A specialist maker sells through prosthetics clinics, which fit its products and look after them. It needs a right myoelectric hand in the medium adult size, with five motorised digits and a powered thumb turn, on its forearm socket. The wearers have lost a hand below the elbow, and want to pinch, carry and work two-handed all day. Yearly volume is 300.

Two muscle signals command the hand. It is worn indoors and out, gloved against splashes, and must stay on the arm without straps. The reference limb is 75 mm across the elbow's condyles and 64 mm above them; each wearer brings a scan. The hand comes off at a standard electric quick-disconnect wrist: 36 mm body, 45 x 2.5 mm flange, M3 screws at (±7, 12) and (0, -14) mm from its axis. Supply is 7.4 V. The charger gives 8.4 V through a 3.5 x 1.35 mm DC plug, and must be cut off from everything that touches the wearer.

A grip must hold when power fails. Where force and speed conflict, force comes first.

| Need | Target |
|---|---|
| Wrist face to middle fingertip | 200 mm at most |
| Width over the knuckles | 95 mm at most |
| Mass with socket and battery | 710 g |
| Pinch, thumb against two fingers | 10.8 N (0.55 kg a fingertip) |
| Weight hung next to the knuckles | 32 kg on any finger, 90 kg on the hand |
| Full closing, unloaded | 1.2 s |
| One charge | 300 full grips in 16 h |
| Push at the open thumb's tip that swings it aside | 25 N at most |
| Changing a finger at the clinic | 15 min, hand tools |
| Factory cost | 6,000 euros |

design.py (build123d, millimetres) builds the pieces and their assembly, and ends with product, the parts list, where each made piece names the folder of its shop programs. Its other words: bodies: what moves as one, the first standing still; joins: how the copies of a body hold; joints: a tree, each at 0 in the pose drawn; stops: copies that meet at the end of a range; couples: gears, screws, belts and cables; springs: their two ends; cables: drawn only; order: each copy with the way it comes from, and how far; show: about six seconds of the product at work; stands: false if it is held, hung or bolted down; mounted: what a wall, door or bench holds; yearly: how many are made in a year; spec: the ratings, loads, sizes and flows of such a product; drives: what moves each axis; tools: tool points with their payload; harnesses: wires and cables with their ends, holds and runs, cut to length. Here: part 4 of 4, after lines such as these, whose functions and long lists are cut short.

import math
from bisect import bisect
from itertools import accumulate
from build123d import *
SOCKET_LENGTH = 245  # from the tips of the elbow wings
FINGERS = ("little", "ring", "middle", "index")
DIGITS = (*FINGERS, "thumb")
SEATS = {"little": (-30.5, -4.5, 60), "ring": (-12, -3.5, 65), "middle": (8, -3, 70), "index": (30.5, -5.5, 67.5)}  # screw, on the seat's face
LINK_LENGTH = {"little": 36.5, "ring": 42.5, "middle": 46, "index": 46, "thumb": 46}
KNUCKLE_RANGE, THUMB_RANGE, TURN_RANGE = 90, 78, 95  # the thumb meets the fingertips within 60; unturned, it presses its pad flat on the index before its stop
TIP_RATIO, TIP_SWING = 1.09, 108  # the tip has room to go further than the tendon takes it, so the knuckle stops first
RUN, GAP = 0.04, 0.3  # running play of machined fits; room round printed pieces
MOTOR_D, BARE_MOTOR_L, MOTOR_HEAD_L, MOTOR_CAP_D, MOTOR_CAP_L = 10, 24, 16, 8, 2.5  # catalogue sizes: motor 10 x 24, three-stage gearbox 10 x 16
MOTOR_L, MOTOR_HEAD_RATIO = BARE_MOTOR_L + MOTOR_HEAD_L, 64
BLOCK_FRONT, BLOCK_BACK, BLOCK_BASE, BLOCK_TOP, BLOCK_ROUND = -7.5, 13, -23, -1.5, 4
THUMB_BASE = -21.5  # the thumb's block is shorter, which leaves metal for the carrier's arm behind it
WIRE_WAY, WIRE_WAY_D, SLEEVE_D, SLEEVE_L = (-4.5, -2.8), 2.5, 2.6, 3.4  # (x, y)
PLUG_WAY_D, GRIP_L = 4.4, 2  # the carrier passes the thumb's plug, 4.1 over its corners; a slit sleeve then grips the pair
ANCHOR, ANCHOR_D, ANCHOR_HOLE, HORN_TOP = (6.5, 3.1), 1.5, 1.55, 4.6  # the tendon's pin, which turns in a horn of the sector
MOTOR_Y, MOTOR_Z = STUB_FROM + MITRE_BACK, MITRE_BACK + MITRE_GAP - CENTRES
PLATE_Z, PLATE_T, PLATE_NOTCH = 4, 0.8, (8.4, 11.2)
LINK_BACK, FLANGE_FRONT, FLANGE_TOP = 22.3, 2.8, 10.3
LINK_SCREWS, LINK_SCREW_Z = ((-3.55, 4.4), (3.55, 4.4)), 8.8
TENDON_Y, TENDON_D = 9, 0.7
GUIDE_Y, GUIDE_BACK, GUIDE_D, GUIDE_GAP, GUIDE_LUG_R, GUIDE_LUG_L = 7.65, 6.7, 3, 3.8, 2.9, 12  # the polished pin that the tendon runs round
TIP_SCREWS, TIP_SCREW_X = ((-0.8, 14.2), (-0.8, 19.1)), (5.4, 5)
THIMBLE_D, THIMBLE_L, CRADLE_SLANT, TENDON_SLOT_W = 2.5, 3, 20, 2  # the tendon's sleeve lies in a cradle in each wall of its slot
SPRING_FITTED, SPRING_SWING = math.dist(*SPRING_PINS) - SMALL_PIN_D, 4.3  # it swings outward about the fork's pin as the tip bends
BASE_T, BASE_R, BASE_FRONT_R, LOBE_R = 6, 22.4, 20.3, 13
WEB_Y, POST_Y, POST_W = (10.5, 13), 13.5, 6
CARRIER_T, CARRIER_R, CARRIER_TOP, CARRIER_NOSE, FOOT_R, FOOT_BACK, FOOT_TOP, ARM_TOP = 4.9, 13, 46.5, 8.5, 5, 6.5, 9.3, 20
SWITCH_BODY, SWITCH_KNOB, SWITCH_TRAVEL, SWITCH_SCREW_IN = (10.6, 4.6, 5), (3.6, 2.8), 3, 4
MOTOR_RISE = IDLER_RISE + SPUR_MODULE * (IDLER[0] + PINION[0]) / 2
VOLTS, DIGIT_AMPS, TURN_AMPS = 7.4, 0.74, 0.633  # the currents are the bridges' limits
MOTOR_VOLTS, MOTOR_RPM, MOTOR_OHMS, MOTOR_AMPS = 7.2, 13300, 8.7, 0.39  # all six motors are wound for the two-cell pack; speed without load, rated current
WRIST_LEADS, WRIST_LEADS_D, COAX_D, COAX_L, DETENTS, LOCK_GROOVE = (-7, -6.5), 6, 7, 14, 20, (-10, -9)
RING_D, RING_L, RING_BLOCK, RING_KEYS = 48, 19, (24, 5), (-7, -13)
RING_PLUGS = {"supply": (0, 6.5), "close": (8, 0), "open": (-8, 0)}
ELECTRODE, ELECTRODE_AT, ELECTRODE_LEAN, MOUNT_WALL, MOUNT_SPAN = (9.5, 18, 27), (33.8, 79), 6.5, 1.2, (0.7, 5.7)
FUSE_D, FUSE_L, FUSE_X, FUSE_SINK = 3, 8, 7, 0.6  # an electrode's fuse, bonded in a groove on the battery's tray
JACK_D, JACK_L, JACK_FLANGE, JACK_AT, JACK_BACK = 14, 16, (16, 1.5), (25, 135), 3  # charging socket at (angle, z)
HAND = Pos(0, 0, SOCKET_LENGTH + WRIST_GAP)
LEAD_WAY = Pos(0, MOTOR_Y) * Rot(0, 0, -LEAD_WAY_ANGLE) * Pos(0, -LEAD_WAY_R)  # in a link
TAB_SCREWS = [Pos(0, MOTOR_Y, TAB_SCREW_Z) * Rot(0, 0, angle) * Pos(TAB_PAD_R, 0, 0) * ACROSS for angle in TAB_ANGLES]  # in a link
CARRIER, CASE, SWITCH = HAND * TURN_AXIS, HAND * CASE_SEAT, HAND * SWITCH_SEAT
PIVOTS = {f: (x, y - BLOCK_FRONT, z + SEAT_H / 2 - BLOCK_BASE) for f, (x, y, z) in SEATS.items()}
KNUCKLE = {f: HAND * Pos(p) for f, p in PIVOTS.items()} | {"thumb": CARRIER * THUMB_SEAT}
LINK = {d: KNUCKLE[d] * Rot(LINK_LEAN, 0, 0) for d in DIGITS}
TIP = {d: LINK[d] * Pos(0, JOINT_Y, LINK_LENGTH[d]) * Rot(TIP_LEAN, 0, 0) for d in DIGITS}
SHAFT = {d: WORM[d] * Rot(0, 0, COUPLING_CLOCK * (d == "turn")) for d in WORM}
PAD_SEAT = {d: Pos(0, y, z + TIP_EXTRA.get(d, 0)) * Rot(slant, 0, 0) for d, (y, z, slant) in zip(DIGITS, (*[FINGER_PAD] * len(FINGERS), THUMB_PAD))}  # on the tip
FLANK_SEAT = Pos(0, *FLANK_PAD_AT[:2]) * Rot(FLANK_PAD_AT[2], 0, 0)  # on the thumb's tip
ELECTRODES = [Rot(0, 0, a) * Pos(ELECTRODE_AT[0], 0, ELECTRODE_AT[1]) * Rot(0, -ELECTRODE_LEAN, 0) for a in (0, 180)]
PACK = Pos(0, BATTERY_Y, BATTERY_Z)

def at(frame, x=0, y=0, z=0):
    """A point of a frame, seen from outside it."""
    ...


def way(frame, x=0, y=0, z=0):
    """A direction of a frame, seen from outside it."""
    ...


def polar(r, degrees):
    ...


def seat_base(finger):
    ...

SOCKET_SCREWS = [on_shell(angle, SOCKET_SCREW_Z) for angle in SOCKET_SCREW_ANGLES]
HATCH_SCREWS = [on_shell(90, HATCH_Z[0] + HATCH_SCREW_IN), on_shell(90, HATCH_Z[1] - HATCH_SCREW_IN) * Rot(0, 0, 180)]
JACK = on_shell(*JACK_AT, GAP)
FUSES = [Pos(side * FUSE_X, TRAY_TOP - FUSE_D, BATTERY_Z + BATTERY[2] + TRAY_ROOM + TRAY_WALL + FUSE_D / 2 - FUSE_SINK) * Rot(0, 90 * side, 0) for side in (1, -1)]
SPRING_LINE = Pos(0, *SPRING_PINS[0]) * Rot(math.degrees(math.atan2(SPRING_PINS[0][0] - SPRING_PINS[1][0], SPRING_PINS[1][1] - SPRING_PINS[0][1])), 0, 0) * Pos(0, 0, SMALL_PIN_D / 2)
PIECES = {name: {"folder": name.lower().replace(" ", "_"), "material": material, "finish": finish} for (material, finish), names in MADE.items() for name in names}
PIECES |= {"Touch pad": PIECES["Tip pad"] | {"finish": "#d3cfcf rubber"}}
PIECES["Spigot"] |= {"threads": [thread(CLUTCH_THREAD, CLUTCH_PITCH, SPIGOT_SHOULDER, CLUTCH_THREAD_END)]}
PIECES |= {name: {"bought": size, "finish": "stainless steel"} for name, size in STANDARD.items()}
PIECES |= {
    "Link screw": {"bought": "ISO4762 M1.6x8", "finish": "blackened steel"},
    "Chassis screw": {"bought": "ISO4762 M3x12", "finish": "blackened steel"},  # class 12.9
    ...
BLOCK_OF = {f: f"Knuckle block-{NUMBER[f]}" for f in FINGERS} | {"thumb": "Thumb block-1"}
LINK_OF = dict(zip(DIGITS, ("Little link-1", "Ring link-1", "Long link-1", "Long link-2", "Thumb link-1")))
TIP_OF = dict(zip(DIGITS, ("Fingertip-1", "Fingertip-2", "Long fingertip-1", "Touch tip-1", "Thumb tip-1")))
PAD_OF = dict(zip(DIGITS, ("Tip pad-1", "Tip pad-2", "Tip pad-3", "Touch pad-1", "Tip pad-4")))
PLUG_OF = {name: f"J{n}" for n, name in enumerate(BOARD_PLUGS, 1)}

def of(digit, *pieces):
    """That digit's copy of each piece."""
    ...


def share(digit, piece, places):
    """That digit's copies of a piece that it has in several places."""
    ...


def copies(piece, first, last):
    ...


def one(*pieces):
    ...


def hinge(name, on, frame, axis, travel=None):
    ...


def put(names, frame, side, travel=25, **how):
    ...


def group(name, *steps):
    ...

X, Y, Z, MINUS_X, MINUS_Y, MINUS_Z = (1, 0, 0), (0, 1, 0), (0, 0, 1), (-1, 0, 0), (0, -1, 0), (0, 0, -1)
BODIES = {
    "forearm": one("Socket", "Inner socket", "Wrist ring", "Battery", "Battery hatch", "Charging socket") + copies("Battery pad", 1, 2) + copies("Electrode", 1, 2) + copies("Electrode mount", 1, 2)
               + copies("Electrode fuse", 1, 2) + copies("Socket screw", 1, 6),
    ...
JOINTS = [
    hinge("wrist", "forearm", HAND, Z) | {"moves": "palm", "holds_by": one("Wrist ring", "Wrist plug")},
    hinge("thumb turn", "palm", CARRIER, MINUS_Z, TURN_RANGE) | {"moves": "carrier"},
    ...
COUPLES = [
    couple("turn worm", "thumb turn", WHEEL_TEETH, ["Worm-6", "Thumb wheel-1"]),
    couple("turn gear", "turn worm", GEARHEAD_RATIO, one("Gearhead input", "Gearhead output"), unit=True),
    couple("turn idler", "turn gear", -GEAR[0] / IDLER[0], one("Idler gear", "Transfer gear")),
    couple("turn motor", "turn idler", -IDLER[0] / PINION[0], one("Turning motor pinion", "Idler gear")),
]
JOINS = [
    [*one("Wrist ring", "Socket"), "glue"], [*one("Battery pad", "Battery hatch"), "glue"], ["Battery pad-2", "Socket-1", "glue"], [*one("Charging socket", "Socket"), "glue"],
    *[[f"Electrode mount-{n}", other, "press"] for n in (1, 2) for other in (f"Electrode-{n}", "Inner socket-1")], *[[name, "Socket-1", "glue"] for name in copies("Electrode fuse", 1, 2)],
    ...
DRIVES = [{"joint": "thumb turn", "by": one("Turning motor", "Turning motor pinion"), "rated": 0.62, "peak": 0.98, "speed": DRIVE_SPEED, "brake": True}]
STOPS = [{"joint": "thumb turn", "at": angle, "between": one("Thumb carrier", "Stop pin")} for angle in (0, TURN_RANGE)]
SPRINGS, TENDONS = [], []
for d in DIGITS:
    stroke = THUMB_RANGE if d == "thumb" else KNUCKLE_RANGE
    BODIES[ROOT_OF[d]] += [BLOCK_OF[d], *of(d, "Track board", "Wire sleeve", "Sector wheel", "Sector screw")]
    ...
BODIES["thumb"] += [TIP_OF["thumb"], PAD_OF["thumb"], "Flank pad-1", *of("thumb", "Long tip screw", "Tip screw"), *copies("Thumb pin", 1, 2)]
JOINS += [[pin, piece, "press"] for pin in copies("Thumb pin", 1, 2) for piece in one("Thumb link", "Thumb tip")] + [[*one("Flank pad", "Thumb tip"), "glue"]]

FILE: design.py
for f in FINGERS:
    BODIES["palm"] += of(f, "Anchor pin")
    BODIES[f] += of(f, "Tendon guide", "Link pin")
    BODIES[f"{f} tip"] = [*of(f, "Tip fork", "Fork pin", "Joint pin", "Tendon thimble", "Return spring"), TIP_OF[f], PAD_OF[f], *of(f, "Long tip screw", "Tip screw")]
    JOINTS.append(hinge(f"{f} tip", f, TIP[f], X, KNUCKLE_RANGE * TIP_RATIO))
    COUPLES.append({"follows": f"{f} tip", "drive": f, "ratio": TIP_RATIO, "cable": True})
    STOPS.append({"joint": f"{f} tip", "at": 0, "between": [*of(f, "Tip fork"), LINK_OF[f]]})
    JOINS += [[*of(f, "Link pin"), LINK_OF[f], "press"], [*of(f, "Tendon guide"), LINK_OF[f], "press"], [*of(f, "Fork pin", "Tip fork"), "press"], [*of(f, "Joint pin", "Tip fork"), "press"]]
    SPRINGS.append({"copy": of(f, "Return spring")[0], "from": [f, at(TIP[f] * SPRING_LINE)], "to": [f"{f} tip", at(TIP[f] * SPRING_LINE, z=SPRING_FITTED)]})
    # The sector holds the tendon off centre, so 90 degrees at the knuckle draw 10.2 mm of it and bend the tip 98 degrees; it then still has an arm of 4.6 mm, and 0.6 mm to spare.
    # The pre-stretched UHMWPE cord is doubled round the anchor pin, and its two eyes lie on the thimble; its pull holds that in the slanted cradle, in line with the screw, while the fingertip goes on.
    # It is spliced 0.8 long, and set, or taken up later, by twisting its two strands together like a bowstring: 0.2 mm or less to a half turn, 1.5 mm in six turns.
    TENDONS.append({"d": TENDON_D, "finish": "light grey braided cord", "through": [
        ["palm", at(LINK[f], 0, ANCHOR[0], ANCHOR[1] + ANCHOR_D / 2), way(LINK[f], *Z)],
        [f, at(LINK[f], 0, TENDON_Y, FLANGE_TOP + 2), way(LINK[f], *Z)],
        [f, at(LINK[f], 0, GUIDE_Y + (GUIDE_D + TENDON_D) / 2, LINK_LENGTH[f] - GUIDE_BACK), way(LINK[f], *Z)],
        [f"{f} tip", at(TIP[f], 0, TIP_SCREWS[0][0] - (THIMBLE_D + TENDON_D) / 2, TIP_SCREWS[0][1]), way(TIP[f], 0, 0.17, 0.98)]]})


def digit_steps(d):
    """A digit is built and tested as a module. While the shaft is pressed into the worm, the end bush stands on a ring anvil, so the bracket takes no load."""
    link, tip = LINK[d], TIP[d]
    if d == "thumb":
        outer = [put(TIP_OF[d], tip, Z), put(copies("Thumb pin", 1, 2), tip, X), put("Flank pad-1", tip * FLANK_SEAT, Z)]
    else:
        outer = [put(of(d, "Tendon guide", "Link pin"), link, X), put(of(d, "Tip fork"), tip, Z), put(of(d, "Joint pin", "Fork pin"), tip, X),
                 put(of(d, "Return spring"), tip * SPRING_LINE, Y), put(of(d, "Tendon thimble"), tip * Rot(-CRADLE_SLANT, 0, 0), MINUS_Y), put(TIP_OF[d], tip, Z)]
    return group(
        f"{d} digit",
        {"put": [BLOCK_OF[d]]}, put(of(d, "Wire sleeve"), KNUCKLE[d], MINUS_Z), put(of(d, "Track board"), KNUCKLE[d], Y),
        group(f"{d} drive",
              {"put": of(d, "Gear bracket")},
              {"put": of(d, "End bush"), "path": [way(link, y=3), way(link, z=-12)]}, {"put": of(d, "Drive bush"), "path": [way(link, y=-3), way(link, z=-12)]},
              put(of(d, "Worm"), link, MINUS_Z), put(of(d, "Worm shaft"), link, Y, 35), put(of(d, "Mitre gear"), link, Y), put(of(d, "Wiper"), link, MINUS_X),
              group(f"{d} sector", {"put": of(d, "Sector wheel")}, *[put(of(d, "Anchor pin"), link, X)] * (d in FINGERS)), put(f"@{d} sector", link, Z),
              group(f"{d} gear motor", {"put": of(d, "Gear motor", "Gear motor shaft")}, put(of(d, "Mitre bush"), link, MINUS_Z), put(BODIES[f"{d} motor"][1], link, MINUS_Z)),
              put(f"@{d} gear motor", link, Z),
              put(of(d, "Knuckle fairing"), link, MINUS_Z, 30),
              put(LINK_OF[d], link, Z, 35), {"put": share(d, "Link screw", LINK_SCREWS), "path": [way(link, z=14), way(link, y=-15)]},
              *[put(name, link * place, Z) for name, place in zip(share(d, "Tab screw", TAB_SCREWS), TAB_SCREWS)]),
        put(f"@{d} drive", KNUCKLE[d], Z, 35, turn={"at": at(link), "axis": way(link, *X), "angle": 45}), put(of(d, "Knuckle rod", "Sector screw"), link, X),
        *outer, put(of(d, "Long tip screw", "Tip screw"), tip, X), put(PAD_OF[d], tip, (0, -0.7, 0.7)))


# The socket's leads are plugged through the open hatch, before the battery goes in.
# The wrist's two halves go in as one unit; the fitter bonds the ring into the socket by itself and locks the hand in last
ORDER = [
    group("hand",
          {"put": one("Base plate")}, put("Lead sleeve-1", HAND, Z),
          {"put": of("turn", "End bush"), "path": [[-3, 0, 0], [0, 0, 12]]}, {"put": of("turn", "Drive bush"), "path": [[3, 0, 0], [0, 0, 12]]}, put("Thrust bush-1", CARRIER, Z),
          group("thumb wheel", {"put": one("Spigot")}, *[put(name, CARRIER, MINUS_Z) for name in (*one("Thumb wheel", "Clutch washer"), *copies("Disc spring", 1, 2), "Clutch nut-1")]),
          put("@thumb wheel", CARRIER, Z), {"put": of("turn", "Worm"), "path": [way(CARRIER, y=GAP), [0, 0, -15]]},
          put(of("turn", "Worm shaft"), HAND, MINUS_X, 50), put("Wheel guard-1", HAND, Z), put("Coupling-1", HAND, MINUS_X, 35),
          group("turning drive",
                {"put": one("Transfer case")}, put("Idler pin-1", CASE, Z), put(one("Gearhead", "Gearhead input", "Gearhead output"), CASE, MINUS_Z),
                put(one("Turning motor", "Turning motor pinion"), CASE, MINUS_Z), put("Transfer gear-1", CASE, Z), put("Idler gear-1", CASE, Z),
                put("Transfer lid-1", CASE, Z), put(copies("Lid screw", 1, 2), CASE, Z)),
          put("@turning drive", CASE, Z, 35), put("Board screw-4", HAND, Z), put("Coupling screw-1", SHAFT["turn"], X),
          group("thumb",
                {"put": one("Thumb carrier")}, put("Drive bush-7", CARRIER, Z), digit_steps("thumb"), put("@thumb digit", KNUCKLE["thumb"], Z, 30), put(one("Thumb screw", "Grip sleeve"), KNUCKLE["thumb"], MINUS_Z),
                put("Thumb drum-1", CARRIER, MINUS_Z, 50), put("Drum screw-1", CARRIER, MINUS_Y), put("Drum screw-2", CARRIER, Y)),
          put("@thumb", CARRIER, Z), put("Spigot screw-1", CARRIER, MINUS_X),
          put("Palm frame-1", HAND, Z, 70), put(copies("Frame screw", 1, 3), HAND, MINUS_Z), put(one("Top pivot", "Stop pin"), CARRIER, Z),
          group("switch", {"put": one("Switch holder")}, put(one("Switch", "Switch slider"), SWITCH, MINUS_Z)), put("@switch", SWITCH, Z), put("Holder screw-1", HAND, MINUS_Z),
          put(one("Wrist plug", "Wrist ring"), HAND, MINUS_Z), put(copies("Chassis screw", 1, 3), HAND, MINUS_Z, 40),
          put("Seat bar-1", HAND, Z), put(copies("Chassis screw", 4, 6), HAND, Z),
          put("Control board-1", HAND, Y), put(copies("Board screw", 1, 3), HAND, Y),
          *[step for f in FINGERS for step in (digit_steps(f), put(f"@{f} digit", HAND, Z, 130), put(of(f, "Seat screw"), HAND, MINUS_Y))],
          put("Back cover-1", HAND, Y, 45), put(copies("Cover screw", 2, 3), HAND, Y), put("Palm cover-1", HAND, MINUS_Y, 35), put("Cover screw-1", HAND, MINUS_Y)),
    {"put": one("Inner socket")}, *[put(f"{piece}-{n}", place, X) for n, place in enumerate(ELECTRODES, 1) for piece in ("Electrode mount", "Electrode")],
    put("Socket-1", HAND, Z, 80), *[put(f"Socket screw-{n}", place, Z) for n, place in enumerate(SOCKET_SCREWS, 1)], put("Charging socket-1", JACK, Z), put("@hand", HAND, Z, 30),
    {"put": copies("Electrode fuse", 1, 2), "path": [[0, 0, 3], [0, 45, 0]]},
    put("Battery pad-2", HAND, Y, 45), put("Battery-1", HAND, Y, 45), group("hatch", {"put": one("Battery hatch")}, put("Battery pad-1", HAND, MINUS_Y)), put("@hatch", HAND, Y, 30),
    *[put(f"Socket screw-{n}", place, Z) for n, place in enumerate(HATCH_SCREWS, len(SOCKET_SCREWS) + 1)],
]


# ================================================================ Wiring
def end(copy, by, frame, place, out, row, **more):
    return {"on": copy, "by": by, "at": at(frame, *place), "out": way(frame, *out), "row": way(frame, *row), **more}


def plug(name):
    return {"board": "Control board-1", "ref": PLUG_OF[name], "keyed": "label and length"}


def harness(name, after, first, second, run, wires, holds=None):
    """Wires (net, size and colour, amps) from pin to like pin."""
    return {"name": name, "after": after, "ends": {"a": first, "b": second}, "holds": holds or {}, "runs": [["a", *run, "b"]],
            "wires": [[net, f"a.{pin}", f"b.{pin}", size, amps] for pin, (net, size, amps) in enumerate(wires, 1)]}


def motor_pair(nets, size):
    return [(nets.format(pole), f"{size} {colour}", MOTOR_AMPS) for pole, colour in (("A", "grey"), ("B", "black"))]


def through(frame, *points):
    return [at(frame, *point) for point in points]


def ring_plug(name, by, row):
    return end("Wrist ring-1", by, Pos(RING_PLUGS[name]), (0, 0, SOCKET_LENGTH - RING_L - RING_BLOCK[1]), MINUS_Z, row, keyed="numbered sockets")


PAIR_LENGTH = {"motor": 38.5, "little": 40, "ring": 40, "middle": 45, "index": 45}
HARNESSES = []

for d in DIGITS:
    link, pads = LINK[d], {"board": of(d, "Track board")[0], "ref": "J1", "out": way(KNUCKLE[d], *MINUS_Z), "after": of(d, "Track board")[0]}
    HARNESSES.append(harness(
        f"{d} motor pair", f"@{d} gear motor", end(*of(d, "Wiper"), "lead", link, (-5.45, 6.9, -5.75), (0, 0.6, 0.8), (0, 0.8, -0.6), pitch=0.7),
        end(*of(d, "Gear motor"), "solder", link * LEAD_WAY, (0, 0, MOTOR_Z + MOTOR_L - MOTOR_CAP_L + 1), MINUS_Z, MINUS_X, pitch=0.7),
        [PAIR_LENGTH["motor"], *through(link, (-5.7, 9.6, -1), (-5.7, 9.8, PLATE_Z), (-4.6, 9.8, 7.6)), *through(link * LEAD_WAY, (0, 0, 12), (0, 0, 20))], motor_pair(d.upper() + "_{0}", "AWG32 PTFE")))
    wires = motor_pair("{0}>" + d.upper() + "_{0}", "AWG30 silicone")
    if d in FINGERS:
        x, y, _ = PIVOTS[d]
        groove = [(x + WIRE_WAY[0], y + WIRE_WAY[1], seat_base(d) + 4), (x + WIRE_WAY[0], y + 2, seat_base(d) + 1.3), (x + WIRE_WAY[0], WEB_Y[1], seat_base(d) + 1.3)]
        HARNESSES.append(harness(f"{d} pair", f"@{d} digit", pads, plug(d), [PAIR_LENGTH[d], at(KNUCKLE[d], *WIRE_WAY, BLOCK_BASE + 2), *through(HAND, *groove)], wires))
    else:  # gripped where it leaves the carrier, then slack for the thumb's turn
        grip = {"by": "Grip sleeve-1", "at": at(KNUCKLE[d], *WIRE_WAY, THUMB_BASE - CARRIER_T + GRIP_L - GAP), "along": way(KNUCKLE[d], *MINUS_Z)}
        HARNESSES.append(harness("thumb pair", "Control board-1", pads, plug(d), [9.4, "grip", 44, at(CARRIER, *polar(18, 152), 32)], wires, {"grip": grip}))

SUPPLY = [("VBAT", "AWG22 silicone red", 4.3), ("GND", "AWG22 silicone black", 4.3)]
HARNESSES += [
    harness("turning pair", "Control board-1", end("Turning motor-1", "lead", CASE, (0, MOTOR_RISE + MOTOR_CAP_D / 2, 1.4 - BARE_MOTOR_L), Y, Z, pitch=0.9), plug("turn"), [15], motor_pair("TURN_{0}", "AWG30 silicone")),
    harness("switch pair", "Control board-1", end("Switch-1", "solder", SWITCH, (0, 0, -SWITCH_BODY[2] - 2.1), Y, X, pitch=SWITCH_TRAVEL), plug("switch"), [38, *through(HAND, (-10, -9, 24), (-8, 0, 33))],
            [("ON", "AWG30 silicone white", 0.01), ("GND", "AWG30 silicone black", 0.01)]),
    harness("wrist leads", "Control board-1", end("Wrist plug-1", "lead", HAND, (*WRIST_LEADS, 0), Z, X, pitch=1.35), plug("wrist") | {"fitted_in_place": True}, [40, *through(HAND, (*WRIST_LEADS, BASE_T), (-6.5, -5, 18), (-8.5, 1, 26.5))],
            [*SUPPLY, ("EMG_CLOSE", "AWG26 silicone yellow", 0.01), ("EMG_OPEN", "AWG26 silicone blue", 0.01)]),
    harness("battery lead", "Battery-1", end("Battery-1", "lead", PACK, (-10, 3.5, 0), MINUS_Z, X, pitch=1.8), end("Charging socket-1", "Nano-Fit 2", JACK, (JACK_BACK, 0, -JACK_L), MINUS_Z, X),
            [70, [-20, 8, 132], [-8, -2, 128]], [(f"PACK_{net}", size, amps) for net, size, amps in SUPPLY]),
    harness("supply lead", "@hand", end("Charging socket-1", "lead", JACK, (-JACK_BACK, 0, -JACK_L), MINUS_Z, Y, pitch=1.8), ring_plug("supply", "Nano-Fit 2", Y),
            [120, [9, -6, 136], [8, -16, 165], [0, -9, 200]], SUPPLY),
]
for n, (signal, place, seat) in enumerate(zip(("close", "open"), ELECTRODES, FUSES), 1):
    side, guard = math.copysign(1, way(place, *X)[0]), f"Electrode fuse-{n}"
    HARNESSES.append({
        "name": f"{signal} electrode lead", "after": f"Electrode-{n}",
        "ends": {"a": end(f"Electrode-{n}", "lead", place, (ELECTRODE[0] - 2, 0, ELECTRODE[2] / 2), Z, Y, pitch=0.9), "b": ring_plug(signal, "JST ZH 3", Y) | {"after": "@hand"},
                 "live": end(guard, "solder", seat, (0, 0, 0), MINUS_Z, X, after=guard), "fused": end(guard, "solder", seat, (0, 0, FUSE_L), Z, X, after=guard)},
        "holds": {"tape": {"by": "tape", "on": "Inner socket-1", "at": at(place, 1.6, 0, 30), "along": way(place, -0.42, 0, 0.91)},
                  "fork": {"at": [side * (FUSE_X + FUSE_L), -10, 188], "along": list(Z)}},
        "runs": [["a", 19, "tape", 100, *[[side * x, y, z] for x, y, z in ((22, -10, 128), (16, -22, 155))], "fork"], ["fork", 35, "b"], ["fork", 34, "fused"], ["b", 23, "live"]],
        "wires": [["VBAT", "b.1", "live.1", "AWG26 silicone red", 0.0005], ["VEMG", "fused.1", "a.1", "AWG28 silicone red", 0.0005],
                  [f"EMG_{signal.upper()}", "a.2", "b.2", "AWG28 silicone grey", 0.0005], ["GND", "a.3", "b.3", "AWG28 silicone black", 0.0005]]})

product = {
    "name": "Myoelectric prosthetic hand, right, on a forearm socket",
    "yearly": 300,
    "pieces": PIECES,
    "bodies": BODIES,
    "joins": JOINS,
    "joints": JOINTS,
    "stops": STOPS,
    "couples": COUPLES,
    "drives": DRIVES,
    "springs": SPRINGS,
    # Rails: VBAT, 7.4 V and up to 4.3 A with all motors stalled at their limits, from the battery and its 5 A fuse through the charging socket's changeover contact
    #        and the wrist's slip ring to J7 and the board's 5 A fuse; it also feeds both electrodes, 1 mA together, each through a 62 mA fuse next to its plug (VEMG).
    #        VM, the same behind transistor Q1, which conducts only while the slide switch (J8) is shut; 3.3 V and 20 mA from U5 for the controller U1.
    # Motors: little and ring on bridge U2 (J1, J2), middle and index on U3 (J3, J4), thumb and turn on U4 (J5, J6); digits limited to 0.74 A, the turn to 0.63 A.
    #        A digit's pair ends on its track board, and its motor pair goes on from the wiper. There are no encoders.
    # Sensors: two electrodes, by the wrist leads to U1's analogue inputs; a shunt for each motor, by which U1 finds a stall and ends it within 0.3 s;
    #        converter U6 on VM, by which U1 sets the pulse widths, to a mean of 7.2 V at most, and, when the battery runs low, sounds BZ1 and lets the hand only open.
    #        U1 reckons each digit's travel from voltage, current and time, and drops to 5.9 V for the last tenth before a stop.
    "harnesses": HARNESSES,
    "cables": TENDONS,
    # 0.55 kg is 5.4 N at a tip: index and middle finger together give the precision grip of 10.8 N
    "tools": [{"on": PAD_OF[d], "at": at(TIP[d] * PAD_SEAT[d]), "payload_kg": 0.55} for d in DIGITS],
    "order": ORDER,
    "show": [
        {"move": {"thumb turn": 79}, "seconds": 1.6},
        {"move": {"index": 41, "thumb": 39.5}, "seconds": 0.9},
        {"move": {"index": 0, "thumb": 0, "thumb turn": 0, "wrist": 45}, "seconds": 1.6},
        {"move": {"little": 80, "ring": 80, "middle": 75, "index": 62, "thumb": THUMB_RANGE / 2}, "seconds": 1.6},
        {"move": {"thumb": THUMB_RANGE}, "seconds": 0.9},
        {"move": {d: 0 for d in (*DIGITS, "thumb turn", "wrist")}, "seconds": 1.7},
    ],
    "stands": False,
    "mounted": one("Inner socket"),
    # carried in a hook grip next to the knuckles: 32 kg on any one finger, and 90 kg on the hand,
    # which is 22.5 kg on each finger and all of it on the seat bar
    "spec": {"grams": 710, "volts": VOLTS, "loads": [
        *[{"on": LINK_OF[f], "newtons": 314, "way": way(LINK[f], *Y), "at": at(LINK[f], 0, 7, 14)} for f in FINGERS],
        {"on": "Seat bar-1", "newtons": 883, "way": list(Z), "at": at(HAND, *SEATS["middle"])}]},
}
